**Background**

Our research group maps underground cavities, pipes and soil density with a cold-atom gravity gradiometer. Carrying the instrument from point to point and levelling it by hand takes most of a field day. We need a wheeled survey rover that carries the gradiometer along a grid, sets it down at each measuring point, and picks it up again. We will build five a year for our own campaigns and our partners'.

**Goals**

- Carry and set down an instrument head of up to 80 kg, with its two atom clouds at least 400 mm apart in height.
- Keep the vehicle's vibration and magnetism away from the atoms during a measurement.
- Measure upright on ground that slopes up to 3°.
- Set down or pick up within 20 s.
- Drive at 1 m/s, climb 10°, turn on the spot and move sideways to the next survey line.
- Keep all wheels on the ground with one wheel 60 mm higher than the others, and pass over stones 100 mm high.
- Work for 5 hours on one charge.

**Constraints**

- At most 2.5 m long, 1.4 m wide with the wheels straight, and 2.0 m high with the head raised; at most 500 kg.
- 48 V supply.
- Rain, dust and gravel, 0 to 30 °C.
- Emergency stop to ISO 13850, which must also make the laser light safe.
- Vacuum joints to ISO 3669, to suit our pumps. The satellite antenna has a 5/8 inch, 11 per inch thread.
- The vehicle, without the quantum instrument, should cost no more than 60,000 euros in parts and work.

---

**What the ground and the head ask**

I size the vehicle at the 500 kg limit. On a 10° slope it needs 500 × 9.81 × sin 10° = 850 N, plus about 240 N of rolling resistance on grass. With the head up, about two thirds of the weight is on the front axle, or 1.64 kN a wheel. For bumps I take three times the static load on the lift.

**The head stands on its own feet**

The instrument could stay on the vehicle while jacks lift the whole machine. That means raising 4.9 kN instead of 0.8 kN, and wind on the body would still shake the atoms. So the head gets three levelling feet, and the vehicle lets go of it.

A well through the middle of the body would balance better. But the head's legs need a circle 620 mm across, and the floor between the wheel arches is 780 mm long and about 1190 mm wide. The strips left beside the well, under 290 mm wide, are too narrow for the battery, which measures 380 × 360 mm lying flat and is too tall on edge to pass under the frame's rails there. The head therefore hangs in front, 310 mm ahead of the front axle.

**Wheels that steer, and an axle that rocks**

Skid steering can't move sideways and digs into soft ground. All four wheels steer through ±95° instead, about an axis through the tyre's middle. Tyre and motor sweep a radius of about 220 mm; the arch wall stands 233 mm away.

Springs would keep the wheels down, but setting the head down takes 785 × 1560 / 1250 = 980 N off the front axle. At 20 N/mm a wheel, the front would rise 24 mm and tilt the cradle by over a degree. I use a rear beam that rocks ±4° on a 40 mm pin. Over the 1036 mm track that is 72 mm.

With the head down, about half of 420 kg rests on the pin, 101 mm from its shoulder: 2060 × 101 / 6240 mm³ = 33 MPa. If one rear wheel carries that whole load, a stop buffer takes 2.06 × 518 / 250 = 4.3 kN, against its rated 4 kN. The pin then carries both loads, 6.3 kN, and sees 102 MPa.

**Torque at the wheels and at the steering**

| Axis | Needed | Available |
|---|---|---|
| Wheel, 10° | 1090 N × 0.203 m / 4 = 55 N m | 70 N m; motor 1.9 N m × 50, reducer 95 N m |
| Wheel brake, 10° | 43 N m | 2 N m × 50 = 100 N m |
| Steering, standing | about 52 N m at 1.5 bar and friction 0.8 | 80 N m; reducer 137 N m |

The drives' peaks, 140 and 200 N m, exceed the reducers' ratings and are for short starts only.

Strain wave units on all eight axes would be neat but dear. Only the steering gets them, because it needs their hollow bore for the wheel's cables and their own output bearing. The wheels have planetary reducers, with two taper bearings carrying the hub. A 12 mm steel yoke, cut by laser and bent once, joins wheel and steering. Its upright leg sees 1640 × 98 / 3456 mm³ = 47 MPa on level ground.

**A straight lift with three cones**

A swinging arm 600 mm long would move the head 26 mm sideways over 350 mm of lift and drag its feet. A vertical column doesn't. Its 20 × 5 ball screw is driven through 5:1 by a 0.64 N m servo: 2π × 3.2 × 0.85 / 0.005 = 3.4 kN, for a head of 785 N plus the cradle. At 25 mm/s the full stroke takes 14 s.

The head hangs 511 mm from the screw, a moment of 401 N m. Four carriages 235 mm apart in height take 850 N each from it. Six M8 screws hold the cradle; the upper two see 2.6 kN each from the head at rest, against 20 kN of preload.

The cradle carries three 45° cones on a 285 mm radius, which enter sockets under the head's collar. The first 81 mm of lift only closes the gap, so the feet rise 269 mm. No latch is needed on a slope: a centre of mass 200 mm off the cones' plane shifts by 35 mm at 10°, and the support triangle reaches 142 mm.

**Levelling without touching the cradle**

Each foot has ±25 mm of stroke and a self-locking screw rated at 600 N, for 262 N of load. A 3° slope uses 24 of the 50 mm between the lowest and the highest foot, and the rest takes up bumps. The control halts at 4° between head and vehicle, where I estimate 5 mm of clearance.

**Quiet surroundings for the atoms**

The trap centres lie at 767 and 1224 mm, 457 mm apart. The chamber is titanium, turned and welded, because it isn't magnetic. Three CF63 joints let it come apart. Two nickel-iron shields surround it above its foot, held apart by aluminium rings, and the screws near the atoms are titanium.

**Processes for five a year**

An extruded column would need its own die; five columns a year don't pay for one. I mill it from plate, which also gives the rails their seats in one set-up. The corner covers are printed in PA12 and need no moulds. Their posts stand directly on the steering plates. The frame is sawn S355 box section, with reducer seats milled after welding. Body panels are laser-cut 5052 with few bends, and shims take up the weldments' scatter. All sheet edges are deburred and rounded by 0.3 mm before bending, because left as cut they would slice a hand. Only the clinch nuts' holes stay sharp: the nuts grip the metal at their edge, and the parts screwed on cover them. The instrument's electronics sit in a bought 19 inch case.

Motors, reducers, bearings, tyres, battery, laser, optics and ion pump are bought.

**Cables that turn and lift**

Two cables, 8 and 6 mm, serve each wheel and pass up a 21 mm bore in the steering axis, so a full lock only twists them. The head's bundle arches over the column with length to spare. Plugs on the head's board differ in series or pin count. Only the three leg leads can be swapped, and they carry the same supply and pin-out.

**Building and servicing it**

Frame and rocker come first, then steering, electrics, lift, hood, wheels and cradle. The lift's top bearing is pressed on before gearbox and motor are fitted, so the screw's bare end can stand on an anvil and the thrust bearings take no press force. The chamber is pumped and baked before coils and shields go on. Two lifting doors open the hull, and the battery slides out once a drive plate is off.

**Check against the brief**

- Head of 80 kg: the lift's force is met, 3.4 kN for 785 N and the cradle. The head itself is estimated at 78 kg, so little is left; it must be weighed, and lightened if it exceeds 80 kg.
- Clouds 400 mm apart: met, 457 mm.
- Vibration and magnetism: to be tested.
- 3° slope: met, 4° allowed; the clearance is to be tested.
- 20 s: met on the flat, in 14 s plus ramps. On a 3° slope the feet first need 12 / 2 = 6 s to return before a pick-up, so the full stroke's 14 s and the lift's ramps would just miss the target there. At the measuring points the control therefore stops the lift at 300 mm: 6 + 300 / 25 = 18 s leaves 2 s for the ramps and the check of the head's seat, which have to be timed, and the feet still rise 219 mm.
- 10°: met, with 55 of 70 N m. 1 m/s: the wheels' 288°/s give 1.02 m/s at 203 mm radius; the loaded tyre's radius must be measured and the speed limit raised to suit. Turning on the spot needs 50° of steering and sideways travel 90°: met.
- 60 mm twist: met, 72 mm. 100 mm stones: met, 131 mm under the yokes.
- 5 hours: about 550 W for instrument and controls and 170 W for driving half the time give 0.9 × 4800 Wh / 720 W = 6.0 h; to be tested.
- Size: met. 2.09 m long, 2.2 m with the front leg's cable loop; 1.25 m wide over the louvres; 1.74 m high with the head raised.
- 500 kg: met by the 385 kg estimate; a sum of the pieces comes nearer 430 kg. To be weighed.
- 48 V, vacuum flanges and antenna thread: met, with CF63 and CF16 to ISO 3669 and a 5/8-11 stud.
- Rain and dust: missed. The 3 mm sponge seals are squeezed to 2 mm, which tolerances can use up. They must be thick enough to stay squeezed at the widest gap; that thickness has to be worked out, and the doors will be harder to latch. The sealing is then to be tested. Gravel: not shown; a trial drive must tell whether the open cables behind the wheels need guards.
- 30 °C: the case's 235 W over 15 W/K give 46 °C inside; to be tested with the laser. 0 °C: the head's heat loss has yet to be worked out against its 60 W heater.
- Emergency stop: it cuts drive power, closes the brakes and drops the laser's shutter; to be tested to ISO 13850.
- 60,000 euros: not costed; parts and work have to be priced before release. The milled column, printed covers and planetary wheel reducers serve it.

One weak spot can hurt someone. The lift has no guard, only three safety edges under the cradle, so it runs only while an operator, who must stand out of reach and with the head in view, holds down a safety-rated button on the radio stop. Its receiver sits on the post under the lift's drive. When the button is let go or the radio fails, the drive loses its torque and the brake closes. That ties someone to every measuring point. Please say whether this suits you; if not, the lift needs a guard.

The others stay open. Steering has no brake: whether the reducers' drag holds the wheels without power has to be worked out. The rocker buffers are slightly overloaded at 500 kg and must give way to ones rated above 4.3 kN. Two round dowels at each column end need closely matched holes, reamed with the parts clamped together. Two ground pins on the boards sit in solid copper and will be hard to solder; they need thermal reliefs. The grip of the lift's supply cable, the gland threads in the base plate and the durability of the whole are still to be tested.

The model below doesn't yet contain the thicker seals, the stronger buffers and the boards' thermal reliefs. Please have no rover built before they are in.

design.py (build123d, millimetres) builds the pieces and their assembly, and ends with product, the parts list, where each made piece names the folder of its shop programs. Its other words: bodies: what moves as one, the first standing still; joins: how the copies of a body hold; joints: a tree, each at 0 in the pose drawn; stops: copies that meet at the end of a range; loops: pins that close a linkage; couples: gears, screws, belts and cables; rolls: how it runs on the floor; cables: drawn only; order: each copy with the way it comes from, and how far; show: about six seconds of the product at work; along: threaded on before the wire is fixed; carries: the load of its use; yearly: how many are made in a year; spec: the ratings, loads, sizes and flows of such a product; drives: what moves each axis; tools: tool points with their payload. Part 1 of 7:

FILE: design.py
"""Four-wheel-steered survey rover that sets a cold-atom gravity gradiometer down at each measuring point."""
import functools
import math

from build123d import *


# ---- Running gear
WHEELBASE, TRACK = 1250, 1036
TYRE_D, TYRE_W, LUG_H, LUGS, LUG_W, LUG_ANGLE = 406, 166, 13, 15, 17, 38  # tyre 16 x 6.5-8
AXLE_Z = TYRE_D / 2
RIM_LIP_D, RIM_SEAT_D, RIM_WELL_D, RIM_W, RIM_T = 228, 203, 176, 160, 2.5  # 8 inch bead seat
RIM_PCD, RIM_LUG_T = 128, 4
SPIDER_D, SPIDER_ARM, SPIDER_ROOT_R, SPIDER_T, SPIDER_FACE = 156, 52, 12, 22, 64
SPIDER_PCD, SPIDER_PILOT_D, SPIDER_PILOT_H = 52, 34, 5
SPIDER_CLOCK = (-10, 0, 40, 0)
CHAMFER, PRESS, SHAFT_FIT, HOUSING_FIT, GLUE_GAP = 0.5, 0.04, 0.01, 0.012, 0.03  # lead-in; interference of pressed rings and of bearings (k5, M6); play of glued seats
SLIP_FIT = 0.02  # play of a bearing ring that has to slide

# ---- Wheel drive, measured outward along the axle from the tyre's middle
SPIDER_BACK = SPIDER_FACE - SPIDER_T
HUB_FLANGE_D, HUB_FLANGE_Z, HUB_END, HUB_HOLLOW = 70, 26, -45, 28
SEAL_ID, SEAL_OD, SEAL_W, SEAL_Z = 50, 72, 8, 16  # rotary seal 50 x 72 x 8
TAPER_ID, TAPER_OD, TAPER_W, TAPER_CUP_W, TAPER_GAP, TAPER_Z = 40, 68, 19, 14.5, 10, -5  # 32008
HUB_NUT_D, HUB_NUT_T, HUB_PITCH, HUB_NUT_ROOM, HUB_SPACER = 58, 9, 1.5, 74, (46, 40.1)  # KM8; its socket is 68 across
INNER_TAPER_Z = TAPER_Z - TAPER_GAP
HUB_NUT_Z = INNER_TAPER_Z - TAPER_W - HUB_NUT_T
KEYED_D, KEYED_L, KEY_W, KEY_TOP = 20, 32, 6, 12.8  # DIN 6885 key 6 x 6
CARRIER_D, CARRIER_FLANGE_D, CARRIER_FLANGE_T, CARRIER_PCD, CARRIER_SPIGOT = 92, 140, 14, 124, 3
YOKE_T, YOKE_R, YOKE_OFFSET, YOKE_W, YOKE_HUB_W = 12, 20, 92, 144, 110
GEAR_D, GEAR_FACE, GEAR_FLANGE_D, GEAR_FLANGE_T, GEAR_SPIGOT, WHEEL_RATIO = 80, -47, 106, 8, 3, 50
GEAR_Z = -YOKE_OFFSET - CARRIER_SPIGOT
STATOR_OD, STATOR_ID, STATOR_RIM, WINDING_H, HALL_H, ROTOR_OD, ROTOR_ID = 85, 66, 2.5, 5.5, 2.5, 64.8, 54
WHEEL_STACK, STEER_STACK = 23, 13
MOTOR_CUP_D, MOTOR_CUP_L, MOTOR_WALL, TIE_PCD, LEAD_HOLE_R, LEAD_HOLE_D = 105, 58, 14, 96, 35.5, 7
MOTOR_Z = GEAR_Z - GEAR_FLANGE_T
MOTOR_BACK = MOTOR_Z - MOTOR_CUP_L
WHEEL_STATOR_Z = MOTOR_Z - 11 - WHEEL_STACK
INPUT_D, INPUT_L, BRAKE_SEAT_D, ENCODER_SEAT_D, FLAT = 12, 18, 10, 8, 0.8
B6201, B6805, B6002, B7202 = (12, 32, 10, 18.4), (25, 37, 7, 28.8), (15, 32, 9, 20.4), (15, 35, 11, 22)  # bore, outside, width, inner ring
BRAKE_D, BRAKE_L, BRAKE_PCD = 64, 30, 55
WHEEL_ENCODER_D, STEER_ENCODER_ID, ENCODER_T, READER = 32, 26.5, 7, (12, 24, 9)
WHEEL_ENCODER_Z = MOTOR_BACK - BRAKE_L - 1 - ENCODER_T
COVER_D, COVER_L, COVER_WALL, COVER_FLANGE_T, COVER_BORE, COVER_FLAT, COVER_FLAT_L = 86, 52, 4, 4, 75, 41.5, 25
SOCKET_Z, SOCKET_ANGLES, RELEASE_D = MOTOR_BACK - 39, (67.5, 112.5), 10
CONNECTORS = {"motor": (16, 20, 19), "encoder": (8, 10, 12), "leg": (12, 16, 15)}  # round, IP67: thread, flange of the socket, plug
SOCKET_FLANGE, SOCKET_NOSE, PLUG_L, ELBOW_Z, ELBOW_L = 3, 11, 38, 20, 24

# ---- Steering, heights above the ground
HUB_D, HUB_Z, OUTPUT_Z, STEER_RANGE = 104, 437, 468, 95
HUB_BORE, HUB_FLOOR, HUB_LIP, HUB_SPIGOT_D, HUB_PORT_D, HUB_PORT_Z = 52, 4, 2, 30, 22, 453
WAVE_OD, WAVE_BODY_D, WAVE_FLANGE_T, WAVE_PCD, WAVE_DEPTH, STEER_RATIO = 147, 115, 11, 132, 32.5, 100  # strain wave unit 32
WAVE_OUT_D, WAVE_OUT_PCD, WAVE_OUT_H, WAVE_IN_D, WAVE_IN_PCD, WAVE_IN_H, WAVE_BORE, WAVE_SHAFT_D = 97, 72, 25, 54, 45, 39.5, 36, 44
PLATE_Z, PLATE_T, PLATE_R, PLATE_REACH = OUTPUT_Z + WAVE_OUT_H, 10, 76, 142
PLATE_ROOT_T, PLATE_STEP_Y = 16, 25  # the plate's full thickness, where it leaves the frame
FRAME_Z = PLATE_Z + PLATE_T
STEER_INPUT_Z, STEER_STATOR_Z, STEER_TOP, STEER_FLANGE_T = PLATE_Z + WAVE_IN_H, 537, 564, 16
STEER_D, STEER_WAIST_D, STEER_CAP_H, STEER_CAP_PCD, STEER_CAP_ROOM = 104, 124, 22, 95, 12
GUIDE_TUBE_ID, GUIDE_FLANGE_D, GUIDE_FLANGE_T, STEER_ENCODER_D, READER_ANGLE, CAP_PORT = 21, 60, 3, 41, 150, (31, 325)
POSTS_X, POSTS_Y = 66, (58, 130)

# ---- Frame and rocker
TUBE, BEAM, TUBE_WALL, TUBE_R = 40, 60, 3, 4.5
RAIL_Y, RAIL_FROM, HOOP_X, SILL_HALF, BEARER_Y, DECK_TUBE_Y, DECK_POST_Y, TOP_HALF = 415, -660, 370, 590, 200, 250, 330, 405
PIN_D, PIN_ROOT_D, BUSH_OD, BUSH_L, BUSH_FLANGE, SLEEVE_D, SLEEVE_FROM, SLEEVE_TO = 40, 53, 44, 26, (53, 2), 53, 532, 678
PIN_PLAY, PIN_FILLET, PIN_RING_T = 0.1, 3, 6  # pressing closes the bushes by 0.03
EYE, EYE_T, EYE_HOLE, EYE_Y = (56, 48), 10, 26, 155  # for towing and lashing
ROCKER_HALF, ROCK, HORN_Y, HORN_T, HORN_H, ROCK_BUFFER = 435, 4, 250, 15, 45, (50, 20)
RIVET_NUTS = {"Frame nut": (5, 7, 10, 10.5), "Large frame nut": (6, 9, 12, 12), "Buffer nut": (10, 13, 16, 17)}  # countersunk: thread, hole, head, length as set
HORN_DROP = ROCK_BUFFER[1] + round(HORN_Y * math.tan(math.radians(ROCK)), 1)

# ---- Body
SKIN, SKIN_R, FLOOR_T = 2, 2, 3
HALF_W, FLOOR_Z, SHOULDER_Z, DECK_Z, SHOULDER_ANGLE = 600, 190, 600, 705, 30
DECK_HALF = HALF_W - (DECK_Z - SHOULDER_Z) / math.tan(math.radians(SHOULDER_ANGLE))
FRONT_X, REAR_X, DECK_END, SKIRT_Z = -620, 520, 548, 472
FRONT_SKIRT, REAR_SKIRT = ((-496, SKIRT_Z), (-405, 300)), ((REAR_X, 500), (405, 380))
SHIM, BODY_PLAY = (40, 30, 3), 1.5  # room between hood and frame at each end, packed to suit; play of the screws that go into the frame
DOOR_HALF, DOOR_GAP, HINGE_S, HINGE_X, HINGE_W, HINGE_LEAF, HINGE_T, HINGE_HOLES = 395, 2, 34, 340, 50, 25, 4, (30, 16)
HINGE_R, DOOR_SEAL, DOOR_SEAL_Z = 4.5, (6, 3), 222  # half-round sponge, squeezed to 2
SIDE_SEAL, SIDE_SEAL_LAP = (25, 2), 10  # under the doors' side gaps
ARCH_SEAL, DOOR_SILL_H = (9, 3), 38  # sponge on the doors, which the arches' edges squeeze to 2; band along each door's foot
RIB_X, RIB_T, RIB_H, RIB_S, BOSS_D = 358, 12, 14, 85, 24  # stiffeners of the doors
GAS_FOOT, GAS_TIP, GAS_L, GAS_D, GAS_BODY, GAS_EYE, PIN_SHOULDER = (481, 535), (578, 265), 485, (18, 8), (20, 262), (16, 10), (8, 12)  # gas springs, eyes at y, z
GUTTER_Y, GUTTER_DEPTH, GUTTER_LIP, DRAIN_XY, DRAIN_D = (408, 470), 50, 12, (420, 448), 12  # under each door's hinge gap
HULL_X, LIP_Z = HOOP_X + TUBE / 2, 235
VENT_X, VENT_Z, VENT, VENT_H, FAN, FAN_T, FAN_PITCH, FAN_BORE = 270, 500, 148, 20, 120, 25, 105, 114
VENT_FLANGE, VENT_HOLES = (166, 178, 2), (152, 164)
PULL_X, PULL_Z, PULL, PULL_CUT, PULL_HOLES = 265, 352, (136, 86, 6), (108, 62), (120, 70)
SCREEN_Z, SCREEN_CUT, SCREEN, SCREEN_HOLES = 428, (220, 135), (300, 218, 36), ((140, 56), (56, 99))
SCREEN_CLIP = (24, 10, 1.5)
SERVICE_KNOBS = ((-65, 48, 24), (10, 36, 14), (70, 22, 10))  # main switch, charging socket, start button: x, diameter, height
LATCH_X, LATCH_Z, LOCK_X, LATCH_D, CAM_T, CAM_L, CAM_SQUARE, SPINDLE_D = 270, 250, -35, 19, 3, 36, 8, 12
CAM_W, CAM_RAMP, CAM_RAMP_ANGLE = 24, 2, 15  # the ramp draws the door on to its seal
STOP_X, STOP_S, STOP_D = 470, 105, 22  # 22 mm panel hole
LINK_BOX_X, LINK_BOX_S, LINK_BOX = -560, 100, (100, 76, 20)
SCANNER_XY, SCANNER_D, SCANNER_H, SCANNER_TURN = (-745, 505), 103, 72, 32
BRACKET_T, BRACKET_W, BRACKET_NOSE, BRACKET_L, BRACKET_H, BRACKET_HOLES = 3, 100, 52, 285, 30, (215, 260)
BRACKET_SLOT, BRACKET_SLOT_X, BRACKET_SLOT_Z = (70, 7), (60, 150), 19
SHELL_WALL, POST_D = 3, 14
CHEEK_PLAN = ((4.5, -81), (-36, -81), (-82, -35), (-82, 70), (-115, 110), (-115, 254), (4.5, 254))
CHEEK_DROP, CHEEK_NOSE_Z, REFLECTOR, REFLECTOR_AT = 6, 580, (56, 62, 8), (15, 550)
POD_PROFILE = ((-97, OUTPUT_Z), (148, OUTPUT_Z), (148, 640), (78, 728), (3, 728), (-97, 612))
POD_SIDE = ((-84, OUTPUT_Z), (205, OUTPUT_Z), (215, 612), (215, 728), (-45, 728), (-84, 612))
DOME_XY, DOME_D, DOME_H = (-62, -372), 92, 58
MAST_X, MAST_Y, MAST_PLATE, MAST_KNOBS, MAST_JOINT_Z, MAST_TOP, MAST_D = 195, -372, (300, 50, 16), (115, 180, 240), 890, 1322, (26, 22)
GROMMETS = {"Arch grommet": (30, 24, 37), "Large grommet": (40, 32, 48)}  # hole, bore, flange
ARCH_PORT, REAR_PORT = (-130, 400), (265, 608)  # cables to the lift's motor and to the rocker: y, z
DECK_PORTS = {"Conduit": (-310, -120), "Deck": (-130, -90), "Antenna": (40, MAST_Y)}
ANTENNA_D, ANTENNA_H, MAST_STUD, MAST_THREAD = 140, 46, 15, (15.875, 2.309)  # 5/8-11 UNC
REMOTE_L, REMOTE_W, REMOTE_H = (170, 110), 66, 32
DRIVE_PLATE_Z, DRIVE_PLATE_H, DRIVE_PLATE_T, DRIVE_X, PLATE_PORT_D, PLATE_PORT_X, PLATE_PORT_Z = 370, 250, 6, (300, 205), 44, 150, 276
BATTERY, BATTERY_X, TRAY_LIP = (360, 380, 220), 150, 30
RADAR, RADAR_X, SKID, SKID_T = (230, 300, 90), -200, (300, 460), 8
SKID_SLEEVE = (9, 16, 1)  # takes the screws' preload off the plastic: diameter, flange, its thickness
CONTROL_BOARD, DETECTOR_BOARD, BOARD_T, BOARD_EDGE, STANDOFF_H = (140, 100), (140, 70), 1.6, 5, 10
BOARD_X, TERMINALS, TERMINAL_PITCH = -60, (6, 8), 15  # along the control board's upper and lower edge
HEAD_SOCKETS = [(52, 25), (38, 25), (24, 25), (22, -24), (-27, -24), (11, 25), (-1, 25), (-15, 25), (-28, 25), (-40, 25), (-52, 25), (-49, -24), (52, -24), (-7, -24), (56, -6), (39, -6)]  # on the detector board
UNIT_FLANGE, UNIT_FLANGE_T, PLUG = 12, 3, (16, 10, 14)
UNITS = {  # bought boxes: length, width, height, plugs on top, plugs below
    "Wheel drive": (60, 130, 32, 2, 3), "Steering drive": (60, 130, 32, 2, 3), "Computer": (220, 130, 60, 7, 1), "Safety relay": (100, 100, 45, 5, 1),
    "Control converter": (160, 100, 40, 1, 1), "Instrument converter": (220, 120, 50, 1, 1), "Contactor": (70, 60, 65, 2, 1), "Fuse block": (180, 60, 45, 5, 7),
    "Navigation unit": (90, 70, 35, 2, 0), "Power supply": (380, 420, 88, 5, 4), "Synthesiser": (130, 360, 70, 1, 2), "Instrument computer": (100, 320, 70, 2, 4),
    "Laser": (180, 380, 190, 2, 3), "Heat exchanger": (240, 260, 60, 0, 1), "Heater": (50, 50, 60, 1, 0), "Tiltmeter": (60, 50, 32, 1, 0),
    "Barometer": (40, 40, 24, 1, 0), "Accelerometer": (70, 70, 56, 1, 0)}

# ---- Lift; u is measured forward from the column's back
COLUMN_X, COLUMN_W, COLUMN_U, COLUMN_BASE, COLUMN_SIDE, COLUMN_LIP, COLUMN_R = -HULL_X, 140, 70, 10, 6, 10, 2
COLUMN_Z, COLUMN_TOP, SLOT_W, STRIP_T, GROOVES_U, GROOVE = 535, 1328, 16, 3, (18, 46), (5, 1.5)
LIFT_STROKE, LIFT_LEAD, LIFT_RATIO = 350, 5, 5
GUIDE_Y, GUIDE_W, GUIDE_H, GUIDE_FROM, GUIDE_PITCH, GUIDE_HOLES = 40, 20, 17.5, 600, 60, 12  # profile rail 20, tapped M6
GUIDE_SEAT, GUIDE_SHOULDER, DOWEL = 21, (4, 1.5), (5, 16)  # the rails' milled seats, and the dowels of the column's ends
CARRIAGE, CARRIAGE_HOLES, CARRIAGE_Z = (44, 30, 77.5), (32, 36), (655, 890)
SADDLE_U = COLUMN_BASE + CARRIAGE[1]
SADDLE_T, SADDLE_W, SADDLE_Z, SADDLE_L, FIN_W, FIN_U = 18, 124, 585, 360, 14, 76
BALL_U, BALL_D, BALL_NUT, BALL_FLANGE, BALL_PCD, NUT_PLATE_T = 34, 20, (36, 51), (58, 44, 10), 47, 16  # ball screw 20 x 5
BLOCK_T, TOP_T, RETAINER, MOUNT_D, MOUNT_L, MOUNT_PCD, MOUNT_BORE, MOUNT_EARS = 30, 12, (46, 6), 60, 48, 52, 40, (104, 10)  # gearbox face 60
BLOCK_Z = COLUMN_Z - BLOCK_T
SCREW_SEAL, LOCK_NUT_ROOM, TOP_BEARING_UP, FLOAT = (30, 5), (38, 5), 3, 1  # seal 20 x 30 x 5; a KM2 socket is 33 across
LIFT_GEAR_Z, LIFT_GEAR, LIFT_MOTOR_L, SERVO_PCD, COUPLING, COUPLED_D = BLOCK_Z - MOUNT_L, (60, 55), 125, 70, (30, 36), (12, 14)
LIFT_BUFFER, LIFT_SWITCH_Z, LIFT_SWITCH_U = (15, 30), (630, 1265), 30
COLUMN_CAP, COLUMN_CAP_Y = (66, 92, 32), -24
LIFT_POST, LIFT_POST_Y, LIFT_POST_TOP, TIE_Z, TIE_H = 20, -120, 1290, (730, 1160), 40
POST_SLOT, POST_LIP, POST_BORE = (5, 11.5, 6.35), 1.8, 4.3  # catalogue profile 20 x 20, slot 5: mouth, width and depth of its slots
CLEAT, CLEAT_Z = (18, 12), (905, 1100)
LIFT_DRIVE, LIFT_DRIVE_Z = (92, 56, 205), 938
LIFT_RECEIVER, LIFT_RECEIVER_Z = (40, 56, 100), 800  # for the button that is held while the lift runs

# ---- Cradle
HEAD_X, CONE_R = -935, 285
CRADLE_TOP, SPINE_H, SPINE_T, SPINE_Y, FACE_T, FACE_W, FACE_PITCH = 790, 60, 8, 66, 15, 150, 19
SAFETY_EDGE = (135, 8, 14)  # under all that comes down over the deck; it trips within 3 and gives 6 more, and the lift stops within 2
BACK_X, TIP_ANGLE, ARM_ANGLE, KNEE_L, TIP_SHORT = -655, 15, 20, 160, 35
WEB_T, WEB_H, WEB_L = 4, 140, 230
PAD_T, PAD_FRONT, PAD_HOLES = 20, 66, (62, 102)
PAD_SLEEVE = (14, 2.5)  # keeps the screws from crushing the tube
CONE_D, CONE_RIM, CONE_H, CONE_TIP_R, LOAD_SWITCH, LOAD_SWITCH_UP = 76, 5, 38.5, 10, (30, 44, 66), 24
HEAD_DROP = 81
LEVEL_LIMIT = 4  # degrees: the most that the controller lets the head lean against the rover; at 4.4 its shell would meet the cradle

# ---- Sensor head, heights above the ground
HEAD_D, HEAD_TOP, LID_T = 364, 1468, 6
SPONGE_W, SPONGE_T, SPONGE_GAP = 6, 3, 2  # gaskets of both shells and of the hatch
COLLAR_Z, COLLAR_T, COLLAR_FLAT, COLLAR_TIP, COLLAR_BORE = 924, 8, 202, 335, 290
LUG_H_IN, LUG_H_OUT, LUG_ROOT_W, LUG_TIP_R, LUG_SEAT = 30, 9, 190, 46, 6
SOCKET_D, SOCKET_H, SOCKET_PCD, SOCKET_THROAT = 96, 30, 70, 24
SOCKET_MOUTH, SOCKET_FLARE = 92, 30  # it gathers a cone from 44 aside
KNOB_Z, KNOB_D, KNOB_H = 1137, 30, 14
SEAM_ANGLE, SEAM_Z, SEAM_PITCH, SEAM_SCREWS, SEAM_BAR = 180, 1005, 85, 6, (20, 6)  # row of screws down the upper shell's front
SEAM_COVER = (56, 22, 3)
GRIP_ANGLE, GRIP_Z, GRIP, GRIP_CUT, BEZEL, VALVE_Z, VALVE_D = 267, 1351, (58, 134), (48, 120), (76, 196, 7), 1263, 32
ENTRY_ANGLE, ENTRY_Z, ENTRY_D, LEG_PORT_Z, LEG_PORT_TURNS = 75, 890, 32, 322, (20, -15, -20)
ENTRY_NOSE, BUNDLE_PLUG = (40, 26), (44, 55)  # diameter, and how far each stands off the shell
HATCH_ANGLE, HATCH_Z, HATCH, HATCH_CUT, HATCH_R, HATCH_SCREWS = 213, 290, (134, 132, 5), (114, 92), 10, (15, 58)  # in front of the detector board
BASE_Z, BASE_T, STRUT_D = 220, 15, 25
BASE_GLAND, BASE_PORT_R, BASE_PORT_ANGLES = (12, 4, 8), 80, (335, 140, 250)  # leads of the sensors underneath: thread, bore, length
STRUT_R = HEAD_D / 2 - SKIN - STRUT_D / 2
LEG_R, LEG_D, LEG_TOP, LEG_CAP_D, LEG_PLUG_Z, LEG_PLUG_SEAT = 265, 80, 520, 62, 485, 7
LEG_PLUG_TURNS = (90, 0, -90)  # the rear legs' plugs look forward, away from the cheeks
LEG_GUIDE_D, LEG_GUIDE_Z, LEG_GUIDE_TOP, LEG_NECK_D, LEG_FLANGE_T, LEG_BORE, LEG_PILOT, LEG_PCD = 50, 110, 275, 44, 12, 56, 58, 68
LEG_MOTOR_Z, LEG_MOTOR, LEG_MOTOR_SOCKET, LEG_TRAVEL, LEG_LEAD = 365, (42, 94), (12, 8, 4), 25, 2
RAM_D, RAM_PLAY, RAM_FROM, RAM_TO, RAM_KEY_Z, RAM_SLOT, PAD_D = 30, 0.05, 30, 310, 195, (5.6, 4), 80  # the slot stays between the bushes
RAM_BUSH, RAM_WIPER, RAM_KEY, RAM_KEY_GAP = (34, 20), (40, 5, 8), (8, 20, 5.5, 4), 0.4  # bush 30 x 34 x 20; wiper 30 x 40 x 5/8; ISO 4028 M8 x 20 and its dog
CF_D, CF_T, CF_PCD, CF_BORE, CF_SOCKET = 114, 17.5, 92, 60, 6  # ISO 3669 CF63
PORT_FLANGE, PORT_T, PORT_PCD, PORT_BORE, PORT_NECK = 34, 7.5, 27, 16, 40  # ISO 3669 CF16
CF63, CF16, GASKET_T = (82.5, 77.2, 63.6), (21.4, 18.3, 16.2), 2  # recess, knife edge, bore of the gasket
KNIFE_BITE, KNIFE_LAND, KNIFE_ANGLE, KNIFE_FLOOR, KNIFE_R = 0.3, 0.2, 20, 1.5, 0.5  # each edge sinks so far into the copper when the flanges meet
CHAMBER_D, CHAMBER_WALL, LEVELS, PORT_D, PORT_OUT = 70, 2, (BASE_Z, 330, 780, 1230), 19, 49
DETECT_UP, DISPENSER_DOWN, PUMP_Z, MIRROR_PORT, VALVE_ANGLE = 90, 75, 275, (205, 262), 10
PYRAMID_RIM, PYRAMID, PYRAMID_HOLES, PYRAMID_MOUTH = (66, 7), (58, 22), (12, 22), 40
COLLIMATOR_H, MIRROR_STAGE, MIRROR_TILT, MIRROR_FACE, WAVE_PLATE_T = 130, (58, 36, 47), 0.06, (32, 39), 2
OPTIC_D, OPTIC_T, OPTIC_SKIRT, OPTIC_BORE, OPTIC_GAP, OPTIC_FLANGE_T, OPTIC_PCD, ADJUSTER, ADJUSTER_TIP = 132, 10, 4, 66, 2, 6, 120, (4, 0.25, 14), 1  # the collimator's mount
SHIELD_D, SHIELD_T, FORMER_D, FORMER_WALL, SHIELD_FROM, SHIELD_TO = (250, 200), 1, 150, 3, 335, 1400
SHIELD_SKIRT, SHIELD_COLLAR, END_T, END_RIM, END_BORE, ROD_R, ROD_L, COIL_PORT, COIL_PORT_D = 15, 6, 15, 4, 134, 112, 1200, (90, 195), 12
TRAP_COIL, TRAP_SPACING, BIAS_COIL, TRIM_COIL, COIL_PLAY = (172, 20), 90, (151.4, 514), (152.8, 20), 0.2  # the two bias coils cover the former from end to end

# ---- Instrument case
CASE_X, CASE_W, CASE_H, CASE_R, CASE_WALL, CASE_LID = 295, 710, 400, 32, 5, 40
CASE_HALF = 275
ISOLATOR, ISOLATOR_STUD, ISOLATOR_X = (25, 20), 18, (100, 455)
CASE_Z = DECK_Z + ISOLATOR[1]
DISH, DISH_X, DISH_UP, CASE_GRIP = (190, 140, 14), 193, 17, (124, 86)
CATCH, CATCH_UP = (44, 40, 12), (122, -68)
STACKER_X, TAB_X, TAB_UP, LID_TAB = 250, 146, 147, (52, 24, 10)
RACK_W, RACK_T, BUNDLE_X, COIL_X, COIL_R = 450, 6, 0, 370, 255
GLANDS, GLAND_L = {"Bundle": (40, 29, 46), "Case": (25, 17, 32), "Cooler": (12, 7, 17), "Conduit": (40, 32, 46), "Deck": (25, 17, 32), "Antenna": (12, 5, 17)}, 14  # thread, bore, spanner of the nut
CASE_PORT, COOLER_PORT = (-30, 797), (-220, 1030)  # y, z
CASE_GLANDS = [name for name in GLANDS if name not in DECK_PORTS]

PITCH = {3: 0.5, 4: 0.7, 5: 0.8, 6: 1, 8: 1.25, 10: 1.5, 12: 1.75, 4.8: 2.16}
CLEARANCE = {3: 3.4, 4: 4.5, 5: 5.5, 6: 6.6, 8: 9, 10: 11, 12: 13.5, 4.8: 5.5}
HEADS = {"ISO4762": {3: (5.5, 3), 4: (7, 4), 5: (8.5, 5), 6: (10, 6), 8: (13, 8), 12: (18, 12)},
         "ISO7380": {4: (7.6, 2.2), 5: (9.5, 2.75), 6: (10.5, 3.3), 8: (14, 4.4)}, "TAPPING": {4.8: (9.1, 4)}, "KNOB": {6: (KNOB_D, KNOB_H)}}
CLINCH = {5: (8.7, 2, 6.4), 6: (11, 4, 8.7)}  # body, height, shank


# ======== Sketches and features that many pieces share
FLIP, BASE = Rot(180, 0, 0), (Align.CENTER, Align.CENTER, Align.MIN)
X, Y, Z = Vector(1, 0, 0), Vector(0, 1, 0), Vector(0, 0, 1)
PLACES, CARRIERS, SCREWS, THREADS = {}, {}, {}, {}


def polar(radius, angle):
    return radius * math.cos(math.radians(angle)), radius * math.sin(math.radians(angle))


def ring(pcd, count, start=0):
    return [polar(pcd / 2, start + 360 * k / count) for k in range(count)]


def grid(dx, dy):
    return [(sx * dx / 2, sy * dy / 2) for sx in (-1, 1) for sy in (-1, 1)]


def facing(point, way, across=None):
    return Location(Plane(origin=point, x_dir=across, z_dir=way))


def radial(angle, radius, z):
    """A frame on a cylinder about Z: z points outward, y up."""
    return facing((*polar(radius, angle), z), (*polar(1, angle), 0), (*polar(1, angle + 90), 0))


def pattern(frames, points=((0, 0),), z=0, turn=Location()):
    return [frame * Pos(x, y, z) * turn for frame in frames for x, y in points]


def place(name, places, bodies=("frame",)):
    """Where the copies of a piece stand; they are shared evenly among the bodies that carry them."""
    PLACES[name] = places = places if isinstance(places, list) else [places]
    CARRIERS[name] = [bodies[k * len(bodies) // len(places)] for k in range(len(places))]


def screws(name, size, grip, places, bodies=("frame",)):
    """A set of screws, each with its head on its frame's z = 0, that clamp a stack as thick as grip."""
    kind, sizes = size.split()
    d, length = (float(v) if "." in v else int(v) for v in sizes.lstrip("M").split("x"))
    SCREWS[name] = dict(size=size, kind=kind, d=d, length=length, grip=grip)
    place(name, places, bodies)


def seen_from(piece, other):
    """The other's frames that lie on the piece's body, in the piece's own coordinates, each once."""
    found = {}
    for home, body in zip(PLACES[piece], CARRIERS[piece]):
        for frame, carrier in zip(PLACES[other], CARRIERS[other]):
            if carrier == body:
                local = Plane(home.inverse() * frame)
                found[tuple(round(v, 2) for v in (*local.origin, *local.z_dir))] = local
    return list(found.values())


def bore_at(part, frames, d, start, end):
    """Round holes along -z of each frame that meets the part."""
    box = part.part.bounding_box()
    meets = lambda p: all(lo - 0.1 <= v <= hi + 0.1 for lo, v, hi in zip(box.min, p, box.max))
    hits = [f for f in frames if any(meets(f.origin - f.z_dir * (start + (end - start) * k / 40)) for k in range(1, 40))]
    if hits:
        with Locations(*[f.offset(-end) for f in hits]):
            Cylinder(d / 2, end - start, align=BASE, mode=Mode.SUBTRACT)
    return hits


def thread(d, start, end, pitch=None, male=False):
    """A thread between two points, or between two heights on Z."""
    ends = [[round(v, 3) for v in (p if isinstance(p, Vector) else (0, 0, p))] for p in (start, end)]
    return {"male": male, "d": d, "pitch": pitch or PITCH[d], "from": ends[0], "to": ends[1]}


def clearance_holes(part, piece, *sets):
    for name in sets:
        bore_at(part, seen_from(piece, name), CLEARANCE[SCREWS[name]["d"]], -0.5, SCREWS[name]["grip"] + 0.5)


def body_holes(part, piece, *sets):
    """Wide holes for screws that go into the welded frame."""
    for name in sets:
        bore_at(part, seen_from(piece, name), SCREWS[name]["d"] + BODY_PLAY, -0.5, SCREWS[name]["grip"] + 0.5)


def counterbores(part, piece, name, d, depth):
    bore_at(part, seen_from(piece, name), d, -depth, 0)


def near_wall_holes(part, piece, across, *sets):
    """Screws whose heads lie inside a box section; head and key pass its far wall."""
    for name in sets:
        clearance_holes(part, piece, name)
        bore_at(part, seen_from(piece, name), 2 * SCREWS[name]["d"], -across, -across / 2)


def tapped_holes(part, piece, *sets, past=None):
    """Threads at their major diameter, three pitches or more past the screw's tip; a tapping screw gets its pilot hole."""
    for name in sets:
        s = SCREWS[name]
        d = 3.8 if s["kind"] == "TAPPING" else s["d"]
        depth = s["length"] + (past or math.ceil(3 * PITCH[s["d"]] + 0.5))
        hits = bore_at(part, seen_from(piece, name), d, s["grip"] - 0.5, depth)
        THREADS.setdefault(piece, {})[name] = [thread(d, f.origin - f.z_dir * s["grip"], f.origin - f.z_dir * depth) for f in hits if d == s["d"]]


def cylinder(d, z0, z1, at=((0, 0),), mode=Mode.ADD):
    with Locations(*[(x, y, min(z0, z1)) for x, y in at]):
        Cylinder(d / 2, abs(z1 - z0), align=BASE, mode=mode)


def bore(d, z0, z1, at=((0, 0),)):
    cylinder(d, z0, z1, at, Mode.SUBTRACT)


def pad(length, width, z0, z1, radius=0, at=((0, 0),), mode=Mode.ADD):
    with BuildSketch(Plane.XY.offset(min(z0, z1))) as plan:
        with Locations(*at):
            RectangleRounded(length, width, radius) if radius else Rectangle(length, width)
    extrude(plan.sketch, abs(z1 - z0), mode=mode)


def pocket(length, width, z0, z1, radius=0, at=((0, 0),)):
    pad(length, width, z0, z1, radius, at, Mode.SUBTRACT)


def cross_hole(d, frame, depth):
    with Locations(frame * Pos(0, 0, -depth)):
        Cylinder(d / 2, depth + 1, align=BASE, mode=Mode.SUBTRACT)


def outline(points, plane=Plane.XY):
    """A polygon; a third number rounds that corner."""
    points = list(points)
    if sum(a[0] * b[1] - b[0] * a[1] for a, b in zip(points, points[1:] + points[:1])) < 0:
        points.reverse()
    with BuildSketch(plane) as sketch:
        Polygon(*[p[:2] for p in points], align=None)
        for x, y, radius in [p for p in points if len(p) == 3]:
            fillet(sketch.vertices().sort_by_distance((x, y, 0))[0], radius)
    return sketch.sketch


def mirrored(points):
    """An outline from its half at positive first coordinates."""
    return [*points, *[(-p[0], *p[1:]) for p in reversed(points)]]


def shifted(points, by, closed=True):
    """A polyline moved to its left."""
    points, out = [Vector(*p[:2]) for p in points], []
    for k, p in enumerate(points):
        ways = [(b - a).normalized() for a, b, there in ((points[k - 1], p, closed or k), (p, points[(k + 1) % len(points)], closed or k < len(points) - 1)) if there]
        a, b = Z.cross(ways[0]), Z.cross(ways[-1])
        out.append(tuple(p + (a + b) * (by / (1 + a.dot(b))))[:2])
    return out


def folded(points, t, radius, plane):
    """Section of a bent sheet: its outer face runs through the points, turning left at each bend."""
    inner = shifted(points, t, closed=False)
    bends = lambda line, r: [line[0], *[(*p, r) for p in line[1:-1]], line[-1]]
    return outline(bends(points, radius + t) + bends(inner, radius)[::-1], plane)


def turned(outside, inside=None, edge=CHAMFER):
    """Half section of a turned piece from z, diameter, z, diameter, ... z; its outer corners are chamfered."""
    steps = lambda s: [(s[k] / 2, s[k + j]) for k in range(1, len(s), 2) for j in (-1, 1)]
    corners = steps(outside) + steps(inside or (outside[0], 0, outside[-1]))[::-1]
    corners = [p for k, p in enumerate(corners) if p[0] or corners[k - 1][0] or corners[(k + 1) % len(corners)][0]]
    points = []
    for a, p, b in zip(*[[Vector(*q) for q in corners[k:] + corners[:k]] for k in (-1, 0, 1)]):
        size = min(edge, (a - p).length / 2.5, (b - p).length / 2.5)
        cut = edge and p.X and (p - a).cross(b - p).Z > 0
        points += [p + (a - p).normalized() * size, p + (b - p).normalized() * size] if cut else [p]
    return outline([(p.X, p.Y) for p in points], Plane.XZ)


def sleeve(outer, inner, length):
    """A plain bought ring standing on z = 0."""
    with BuildPart() as part:
        cylinder(outer, 0, length)
        bore(inner, 0, length)
    return part.part


def box_section(width, height):
    with BuildSketch(Plane.YZ) as section:
        RectangleRounded(width, height, TUBE_R)
        RectangleRounded(width - 2 * TUBE_WALL, height - 2 * TUBE_WALL, TUBE_R - TUBE_WALL, mode=Mode.SUBTRACT)
    return section.sketch


def hexagon(flats, z0, z1, mode=Mode.ADD):
    with BuildSketch(Plane.XY.offset(z0)) as plan:
        RegularPolygon(flats / 2, 6, major_radius=False)
    extrude(plan.sketch, z1 - z0, mode=mode)


# ======== Layout: where each piece and each screw stands
CORNER_NAMES = ("front left", "front right", "rear left", "rear right")
KNUCKLES, WHEELS, WHEEL_ROTORS, STEER_ROTORS = ([f"{c} {what}" for c in CORNER_NAMES] for what in ("steering", "wheel", "wheel rotor", "steering rotor"))
AXLES_OF, ROCKER, CRADLE, HEAD = ("frame", "rocker"), ("rocker",), ("cradle",), ("head",)
DOOR_BODIES = ("left door", "right door")
CAMS = [f"{door} {what}" for door in DOOR_BODIES for what in ("latch 1", "lock", "latch 2")]
GAS_TUBES, GAS_RODS = ([f"gas {what} {k}" for k in (1, 2, 3, 4)] for what in ("tube", "rod"))
FEET, FOOT_SCREWS = [f"foot {k}" for k in (1, 2, 3)], [f"foot screw {k}" for k in (1, 2, 3)]
SIDES = [Location(), Rot(0, 0, 180)]
CORNERS = [Pos(sx * WHEELBASE / 2, sy * TRACK / 2) * side for sx in (-1, 1) for sy, side in zip((-1, 1), SIDES)]
AXLES = [corner * Pos(0, 0, AXLE_Z) * Rot(90, 0, 0) for corner in CORNERS]
HUBS = [axle * Rot(0, 0, clock) for axle, clock in zip(AXLES, SPIDER_CLOCK)]
ACROSS, UPRIGHT = Rot(0, 0, 90), Rot(0, -90, 0)

# Frame
BEAM_Z, SILL_Z, TOP_Z = FRAME_Z + BEAM / 2, FLOOR_Z + FLOOR_T + TUBE / 2, DECK_Z - SKIN - TUBE / 2
BEAM_FACE, RAIL_TO = FRONT_X + SKIN + SHIM[2], REAR_X - SKIN - SHIM[2]
BEAM_HALF, REAR_HOOP_X = RAIL_Y - TUBE / 2, RAIL_TO - TUBE / 2
LOW_POST_L, DECK_POST_L = FRAME_Z - SILL_Z - TUBE / 2, TOP_Z - TUBE / 2 - FRAME_Z - BEAM
place("Rail", [Pos((RAIL_FROM + RAIL_TO) / 2, s * RAIL_Y, BEAM_Z) for s in (-1, 1)])
place("Front beam", Pos(BEAM_FACE + BEAM / 2, 0, BEAM_Z) * ACROSS)
place("Lift beam", Pos(COLUMN_X + BEAM / 2, 0, BEAM_Z) * ACROSS)
place("Rear beam", Pos(RAIL_TO - BEAM / 2, 0, BEAM_Z) * ACROSS)
place("Sill tube", [side * Pos(-HOOP_X, 0, SILL_Z) * ACROSS for side in SIDES])
place("Bearer", [Pos(0, s * BEARER_Y, SILL_Z) for s in (-1, 1)])
place("Hull post", [Pos(x, y, FRAME_Z - LOW_POST_L / 2) * facing((0, 0, 0), (0, y, 0), (0, 0, x * y)) for x, y in grid(2 * HOOP_X, 2 * RAIL_Y)])
place("Deck post", [Pos(x, s * DECK_POST_Y, FRAME_Z + BEAM + DECK_POST_L / 2) * UPRIGHT for x in (-HOOP_X, REAR_HOOP_X) for s in (-1, 1)])
place("Front top tube", Pos(-HOOP_X, 0, TOP_Z) * ACROSS)
place("Rear top tube", Pos(REAR_HOOP_X, 0, TOP_Z) * ACROSS)
place("Deck tube", [Pos((REAR_HOOP_X - HOOP_X) / 2, s * DECK_TUBE_Y, TOP_Z) for s in (-1, 1)])
MAST_TUBE_L, MAST_TIE_L = REAR_HOOP_X - MAST_X - TUBE, -MAST_Y - DECK_TUBE_Y
place("Mast tube", Pos((MAST_X + REAR_HOOP_X) / 2, MAST_Y, TOP_Z))
place("Mast tie", Pos(MAST_X, (MAST_Y - DECK_TUBE_Y - TUBE) / 2, TOP_Z) * ACROSS)
place("Steering plate", pattern(CORNERS, z=PLATE_Z), AXLES_OF)
place("Stop horn", [facing((RAIL_TO - BEAM, s * HORN_Y + HORN_T / 2, FRAME_Z), -Y, X) for s in (-1, 1)])
PIVOT = facing((0, 0, BEAM_Z), X, Y)
PIN_FROM, PIN_END = RAIL_TO - BEAM - 6, SLEEVE_TO + BUSH_FLANGE[1] + 0.3
place("Pivot pin", PIVOT)
PIN_SHOULDER_X = SLEEVE_FROM - BUSH_FLANGE[1] - PIN_RING_T
place("Pivot ring", PIVOT * Pos(0, 0, PIN_SHOULDER_X))
place("Lashing eye", [facing((x, s * EYE_Y - EYE_T / 2, BEAM_Z), Y, X * x) for x in (BEAM_FACE, WHEELBASE / 2 + BEAM / 2) for s in (-1, 1)], AXLES_OF)
place("Rocker beam", Pos(WHEELBASE / 2, 0, BEAM_Z) * ACROSS, ROCKER)
place("Pivot sleeve", PIVOT, ROCKER)
place("Pivot bush", [PIVOT * Pos(0, 0, SLEEVE_FROM) * FLIP, PIVOT * Pos(0, 0, SLEEVE_TO)], ROCKER)
place("Pivot washer", PIVOT * Pos(0, 0, PIN_END))
screws("Pivot screw", "ISO4762 M12x30", 6, [PIVOT * Pos(0, 0, PIN_END + 6)])
place("Rocker buffer", [Pos(WHEELBASE / 2, s * HORN_Y, FRAME_Z) * FLIP for s in (-1, 1)], ROCKER)

# Steering drives
CAP_TOP = STEER_TOP + STEER_CAP_H
place("Wave housing", pattern(CORNERS, z=PLATE_Z), AXLES_OF)
place("Wave output", pattern(CORNERS, z=PLATE_Z), KNUCKLES)
place("Wave input", pattern(CORNERS, z=PLATE_Z), STEER_ROTORS)
place("Steering housing", CORNERS, AXLES_OF)
screws("Wave screw", "ISO4762 M5x35", WAVE_FLANGE_T + PLATE_T, pattern(CORNERS, ring(WAVE_PCD, 12, 15), PLATE_Z - WAVE_FLANGE_T, FLIP), AXLES_OF)
place("Steering stator", pattern(CORNERS, z=STEER_STATOR_Z), AXLES_OF)
place("Steering windings", pattern(CORNERS, z=STEER_STATOR_Z), AXLES_OF)
place("Steering rotor", pattern(CORNERS, z=STEER_STATOR_Z), STEER_ROTORS)
place("Steering shaft", CORNERS, STEER_ROTORS)
screws("Steering shaft screw", "ISO4762 M4x25", 19.5, pattern(CORNERS, ring(WAVE_IN_PCD, 6), STEER_INPUT_Z + 19.5), STEER_ROTORS)
place("Steering hub", CORNERS, KNUCKLES)
place("Cable tube", CORNERS, KNUCKLES)
place("Yoke", CORNERS, KNUCKLES)
screws("Yoke screw", "ISO4762 M5x50", OUTPUT_Z - HUB_Z + YOKE_T, pattern(CORNERS, ring(WAVE_OUT_PCD, 12, 90)[1:], HUB_Z - YOKE_T, FLIP), KNUCKLES)  # the cables pass in the twelfth's place
place("Steering encoder ring", pattern(CORNERS, z=STEER_TOP + STEER_CAP_ROOM - READER[2]), KNUCKLES)
STEER_READER_X = STEER_ENCODER_D / 2 + 0.5 + READER[0] / 2
READERS = [corner * Rot(0, 0, READER_ANGLE) * Pos(STEER_READER_X, 0) for corner in CORNERS]
place("Steering encoder reader", pattern(READERS, z=STEER_TOP + STEER_CAP_ROOM, turn=FLIP), AXLES_OF)
screws("Steering reader screw", "ISO4762 M3x16", STEER_CAP_H - STEER_CAP_ROOM, pattern(READERS, [(0, -8), (0, 8)], CAP_TOP), AXLES_OF)
place("Steering cap", CORNERS, AXLES_OF)
place("Tube bearing outer ring", pattern(CORNERS, z=STEER_TOP + STEER_CAP_ROOM), AXLES_OF)
place("Tube bearing inner ring", pattern(CORNERS, z=STEER_TOP + STEER_CAP_ROOM), KNUCKLES)
screws("Steering cap screw", "ISO4762 M4x30", STEER_CAP_H, pattern(CORNERS, ring(STEER_CAP_PCD, 4, 45), CAP_TOP), AXLES_OF)

# Wheel drives
WHEEL_READER_Y = WHEEL_ENCODER_D / 2 + 0.5 + READER[0] / 2
for name in ("Hub carrier", "Reducer housing", "Motor housing", "Motor cover"):
    place(name, AXLES, KNUCKLES)
for name in ("Hub shaft", "Spider", "Rim", "Reducer output"):
    place(name, HUBS, WHEELS)
place("Tyre", [hub * Rot(0, 180 * (k % 2), 0) for k, hub in enumerate(HUBS)], WHEELS)
for name in ("Reducer input", "Motor shaft"):
    place(name, AXLES, WHEEL_ROTORS)
screws("Carrier screw", "ISO4762 M6x25", YOKE_T, pattern(AXLES, ring(CARRIER_PCD, 8, 22.5), -YOKE_OFFSET - YOKE_T, FLIP), KNUCKLES)
place("Hub seal", pattern(AXLES, z=SEAL_Z), KNUCKLES)
place("Outer taper cup", pattern(AXLES, z=TAPER_Z), KNUCKLES)
place("Outer taper cone", pattern(AXLES, z=TAPER_Z), WHEELS)
place("Inner taper cup", pattern(AXLES, z=INNER_TAPER_Z, turn=FLIP), KNUCKLES)
place("Inner taper cone", pattern(AXLES, z=INNER_TAPER_Z, turn=FLIP), WHEELS)
place("Hub nut", pattern(AXLES, z=HUB_NUT_Z), WHEELS)
place("Hub spacer", pattern(AXLES, z=INNER_TAPER_Z), WHEELS)
screws("Spider screw", "ISO4762 M6x30", SPIDER_T, pattern(HUBS, ring(SPIDER_PCD, 8, 22.5), SPIDER_FACE), WHEELS)
screws("Rim screw", "ISO4762 M8x16", RIM_LUG_T, pattern(HUBS, ring(RIM_PCD, 4), SPIDER_BACK - RIM_LUG_T, FLIP), WHEELS)
place("Wheel stator", pattern(AXLES, z=WHEEL_STATOR_Z + WHEEL_STACK, turn=FLIP), KNUCKLES)
place("Wheel windings", PLACES["Wheel stator"], KNUCKLES)
place("Wheel rotor", PLACES["Wheel stator"], WHEEL_ROTORS)
MOTOR_BEARING_Z = MOTOR_BACK + MOTOR_WALL - B6201[2]
place("Motor bearing outer ring", pattern(AXLES, z=MOTOR_BEARING_Z), KNUCKLES)
place("Motor bearing inner ring", pattern(AXLES, z=MOTOR_BEARING_Z), WHEEL_ROTORS)
place("Brake body", pattern(AXLES, z=MOTOR_BACK, turn=FLIP), KNUCKLES)
place("Brake disc", PLACES["Brake body"], WHEEL_ROTORS)
screws("Brake screw", "ISO4762 M4x40", BRAKE_L, pattern(AXLES, ring(BRAKE_PCD, 3, 30), MOTOR_BACK - BRAKE_L, FLIP), KNUCKLES)
place("Wheel encoder ring", pattern(AXLES, z=WHEEL_ENCODER_Z), WHEEL_ROTORS)

place("Wheel encoder reader", pattern(AXLES, [(0, WHEEL_READER_Y)], MOTOR_BACK - BRAKE_L, ACROSS * FLIP), KNUCKLES)
screws("Wheel reader screw", "ISO4762 M3x14", READER[2], pattern(AXLES, [(-8, WHEEL_READER_Y), (8, WHEEL_READER_Y)], MOTOR_BACK - BRAKE_L - READER[2], FLIP), KNUCKLES)
screws("Tie screw", "ISO4762 M5x80", GEAR_Z - MOTOR_BACK + COVER_FLANGE_T, pattern(AXLES, ring(TIE_PCD, 8), MOTOR_BACK - COVER_FLANGE_T, FLIP), KNUCKLES)
place("Release plug", pattern(AXLES, ring(BRAKE_PCD, 2), MOTOR_BACK - COVER_L, FLIP), KNUCKLES)  # over the brake's two release screws, for towing

# Sockets and plugs of the corners: first those of the wheels, then those of the steering drives
ON_CORNER = [AXLES_OF[k // 2] for k in range(4)]
CAP_SPOTS, LEAD_TURNS = (polar(*CAP_PORT), polar(STEER_READER_X, READER_ANGLE)), (0, 180, 90, 90)
for kind, angle, spot in zip(("motor", "encoder"), SOCKET_ANGLES, CAP_SPOTS):
    place(f"Wheel {kind} plug", [axle * radial(angle, COVER_FLAT, SOCKET_Z) for axle in AXLES], KNUCKLES)
    place(f"Steering {kind} plug", [corner * Pos(*spot, CAP_TOP) * Rot(0, 0, turn) for corner, turn in zip(CORNERS, LEAD_TURNS)], AXLES_OF)
    place(f"{kind.title()} socket", PLACES[f"Wheel {kind} plug"] + PLACES[f"Steering {kind} plug"], KNUCKLES + ON_CORNER)

# Hull
ARCH_X, ARCH_Z = HULL_X + SKIN, FRAME_Z - SKIN
PLATE_Y = RAIL_Y + TUBE / 2
place("Floor", Pos(0, 0, FLOOR_Z))
screws("Floor screw", "ISO7380 M5x16", FLOOR_T, pattern(SIDES, [(HOOP_X, y) for y in (-540, -300, 0, 300, 540)], FLOOR_Z, FLIP))
place("Radar skid", Pos(RADAR_X, 0, FLOOR_Z - SKID_T))
place("Radar", Pos(RADAR_X, 0, FLOOR_Z))
screws("Radar screw", "ISO7380 M6x16", SKID_SLEEVE[2] + SKID_T, pattern(PLACES["Radar skid"], grid(RADAR[0] - 30, RADAR[1] - 30), -SKID_SLEEVE[2], FLIP))
screws("Skid screw", "ISO7380 M6x25", SKID_SLEEVE[2] + SKID_T + FLOOR_T, pattern(PLACES["Radar skid"], grid(SKID[0] - 50, 2 * BEARER_Y), -SKID_SLEEVE[2], FLIP))
place("Skid sleeve", pattern(PLACES["Radar screw"] + PLACES["Skid screw"], z=-SKID_SLEEVE[2]))
place("Front arch", Pos(-HULL_X, 0, FRAME_Z))
place("Arch grommet", facing((-HULL_X, *ARCH_PORT), X))
place("Rear arch", Pos(HULL_X, 0, FRAME_Z) * Rot(0, 0, 180))
ARCH_HOLES = [(s * y, z) for s in (-1, 1) for y, z in ((RAIL_Y, FRAME_Z - LOW_POST_L / 2 - 95), (RAIL_Y, FRAME_Z - LOW_POST_L / 2 + 95), (560, SILL_Z), (120, SILL_Z))]
screws("Arch screw", "ISO7380 M5x12", SKIN, [side * facing((ARCH_X, y, z), X) for side in SIDES for y, z in ARCH_HOLES]
       + [Pos(x, s * RAIL_Y, ARCH_Z) * FLIP for x in (-510, 490) for s in (-1, 1)])
place("Battery tray", Pos(BATTERY_X, 0, SILL_Z + TUBE / 2))
place("Battery", Pos(BATTERY_X, 0, SILL_Z + TUBE / 2 + FLOOR_T))  # it slides out through a door once a drive plate is off
screws("Battery screw", "ISO4762 M6x20", FLOOR_T + 5, pattern(PLACES["Battery"], grid(BATTERY[1] - 80, 2 * BEARER_Y), 5))
BATTERY_POSTS, POST_TOP, FUSE_H = [(-150, 60), (-150, 120)], BATTERY[2] + 14, 20
place("Main fuse", pattern(PLACES["Battery"], BATTERY_POSTS[1:], POST_TOP))
place("Left drive plate", facing((0, -PLATE_Y, DRIVE_PLATE_Z), -Y, X))
place("Right drive plate", facing((0, PLATE_Y, DRIVE_PLATE_Z), Y, -X))
PLATES = PLACES["Left drive plate"] + PLACES["Right drive plate"]
screws("Drive plate screw", "ISO7380 M5x16", DRIVE_PLATE_T, pattern(PLATES, [(x, y - 2) for x, y in grid(2 * HOOP_X, 140)], DRIVE_PLATE_T))
INWARD = Rot(0, 180, 0)
place("Wheel drive", pattern(PLATES, [(s * DRIVE_X[0], 10) for s in (-1, 1)], DRIVE_PLATE_T))
place("Steering drive", pattern(PLATES, [(s * DRIVE_X[1], 10) for s in (-1, 1)], DRIVE_PLATE_T))
place("Computer", PLATES[0] * Pos(0, 10, DRIVE_PLATE_T))
place("Control converter", PLATES[0] * Pos(-60, 20) * INWARD)
place("Navigation unit", PLATES[0] * Pos(200, 25) * INWARD)
place("Safety relay", PLATES[1] * Pos(95, 20, DRIVE_PLATE_T))
place("Instrument converter", PLATES[1] * Pos(-205, 25) * INWARD)
place("Fuse block", PLATES[1] * Pos(40, 45) * INWARD)
place("Contactor", PLATES[1] * Pos(250, 45) * INWARD)
place("Control board", PLATES[1] * Pos(BOARD_X, 20, DRIVE_PLATE_T + STANDOFF_H))
board_holes = lambda size: grid(size[0] - 2 * BOARD_EDGE, size[1] - 2 * BOARD_EDGE)

# Hood, doors and what they carry
DOORS = [side * facing((0, -HALF_W, 0), -Y, X) for side in SIDES]
SLOPES = [facing((0, s * DECK_HALF, DECK_Z), (0, *polar(1, 90 - s * SHOULDER_ANGLE)), X * -s) for s in (-1, 1)]
on_slopes = lambda x, s, z=0: [slope * Pos(k * x, -s, z) for k, slope in zip((1, -1), SLOPES)]
place("Hood", Pos(0, 0, DECK_Z))
place("Front wall", facing((FRONT_X, 0, DECK_Z), X, Y))
place("Rear wall", facing((REAR_X - SKIN, 0, DECK_Z), X, Y))
screws("Deck screw", "ISO7380 M5x12", SKIN, [Pos(x, y, DECK_Z) for x in (-HOOP_X, REAR_HOOP_X) for y in (-290, -180, 180, 290)])
screws("Wall screw", "ISO7380 M5x16", SKIN + SHIM[2], [facing((x, y, BEAM_Z), X * x, Z) for x in (FRONT_X, REAR_X) for y in (-220, -90, 90, 220)])
place("Wall shim", pattern(PLACES["Wall screw"], z=-SKIN - SHIM[2]))
place("Gutter", [side * Pos(0, 0, DECK_Z) for side in SIDES[::-1]])
place("Large grommet", [facing((REAR_X, s * REAR_PORT[0], REAR_PORT[1]), X) for s in (-1, 1)])
for name, spot in DECK_PORTS.items():
    place(f"{name} gland", Pos(*spot, DECK_Z))
place("Side seal", [side * Pos(s * (DOOR_HALF - SIDE_SEAL_LAP + SIDE_SEAL[0] / 2), 0, DECK_Z) for side in SIDES for s in (-1, 1)])
place("Door", [side * Pos(0, -HALF_W, SHOULDER_Z) for side in SIDES], DOOR_BODIES)
place("Door seal", pattern(DOORS, [(0, DOOR_SEAL_Z)], -SKIN - DOOR_GAP))
place("Arch seal", pattern(DOORS, [(s * (DOOR_HALF - ARCH_SEAL[0] / 2), FLOOR_Z + FLOOR_T) for s in (-1, 1)], -SKIN), DOOR_BODIES)
place("Door sill", pattern(DOORS, [(0, FLOOR_Z + DOOR_SILL_H / 2)]), DOOR_BODIES)
HINGES = pattern(SLOPES, [(-HINGE_X, -HINGE_S), (HINGE_X, -HINGE_S)])
place("Hinge hood leaf", HINGES)
place("Hinge door leaf", HINGES, DOOR_BODIES)
for name, s, bodies in (("Hood", 1, ("frame",)), ("Door", -1, DOOR_BODIES)):
    spots = [(k * HINGE_HOLES[0] / 2, s * HINGE_HOLES[1]) for k in (-1, 1)]
    screws(f"{name} hinge screw", "ISO7380 M5x10", HINGE_T + SKIN, pattern(HINGES, spots, HINGE_T), bodies)
    place(f"{name} hinge nut", pattern(HINGES, spots, -SKIN, FLIP), bodies)
door_edges = lambda x, y, z: [side * facing((s * x, -y, z), X * s) for side in SIDES for s in (-1, 1)]
GAS_X, GAS_SHUT = RIB_X + (RIB_T + PIN_SHOULDER[1]) / 2, math.dist(GAS_FOOT, GAS_TIP)
ribs = lambda y, z: [side * facing((s * RIB_X - RIB_T / 2, -y, z), X, Y) for side in SIDES for s in (-1, 1)]
place("Door rib", ribs(HALF_W, SHOULDER_Z), DOOR_BODIES)
place("Spring lug", ribs(*GAS_FOOT))
place("Gas spring tube", [side * facing((s * GAS_X, -GAS_FOOT[0], GAS_FOOT[1]), (0, GAS_FOOT[0] - GAS_TIP[0], GAS_TIP[1] - GAS_FOOT[1]), X) for side in SIDES for s in (-1, 1)], GAS_TUBES)
place("Gas spring rod", pattern(PLACES["Gas spring tube"], z=GAS_SHUT), GAS_RODS)
place("Shoulder screw", door_edges(RIB_X + RIB_T / 2, *GAS_FOOT) + door_edges(RIB_X + RIB_T / 2, *GAS_TIP), ("frame", "frame", *DOOR_BODIES))
VENTS = pattern(DOORS, [(-VENT_X, VENT_Z), (VENT_X, VENT_Z)])
place("Louvre", VENTS, DOOR_BODIES)
place("Fan", pattern(VENTS, z=-SKIN - FAN_T), DOOR_BODIES)  # the front ones blow in, the rear ones out
screws("Fan screw", "ISO4762 M4x35", FAN_T + SKIN, pattern(VENTS, grid(FAN_PITCH, FAN_PITCH), -SKIN - FAN_T, FLIP), DOOR_BODIES)
place("Door pull", pattern(DOORS, [(-PULL_X, PULL_Z), (PULL_X, PULL_Z)]), DOOR_BODIES)
for name, piece, holes, t, size in (("Louvre", "Louvre", VENT_HOLES, VENT_FLANGE[2], "ISO7380 M5x8"), ("Pull", "Door pull", PULL_HOLES, PULL[2], "ISO7380 M5x12")):
    screws(f"{name} screw", size, t + SKIN, pattern(PLACES[piece], grid(*holes), t), DOOR_BODIES)
place("Door nut", [at for door in DOORS for x, z, holes in ((VENT_X, VENT_Z, VENT_HOLES), (PULL_X, PULL_Z, PULL_HOLES)) for s in (-1, 1)
                   for at in pattern([door * Pos(s * x, z)], grid(*holes), -SKIN, FLIP)], DOOR_BODIES)
place("Screen", DOORS[0] * Pos(0, SCREEN_Z, -SKIN), DOOR_BODIES[:1])
place("Service panel", DOORS[1] * Pos(0, SCREEN_Z, -SKIN), DOOR_BODIES[1:])
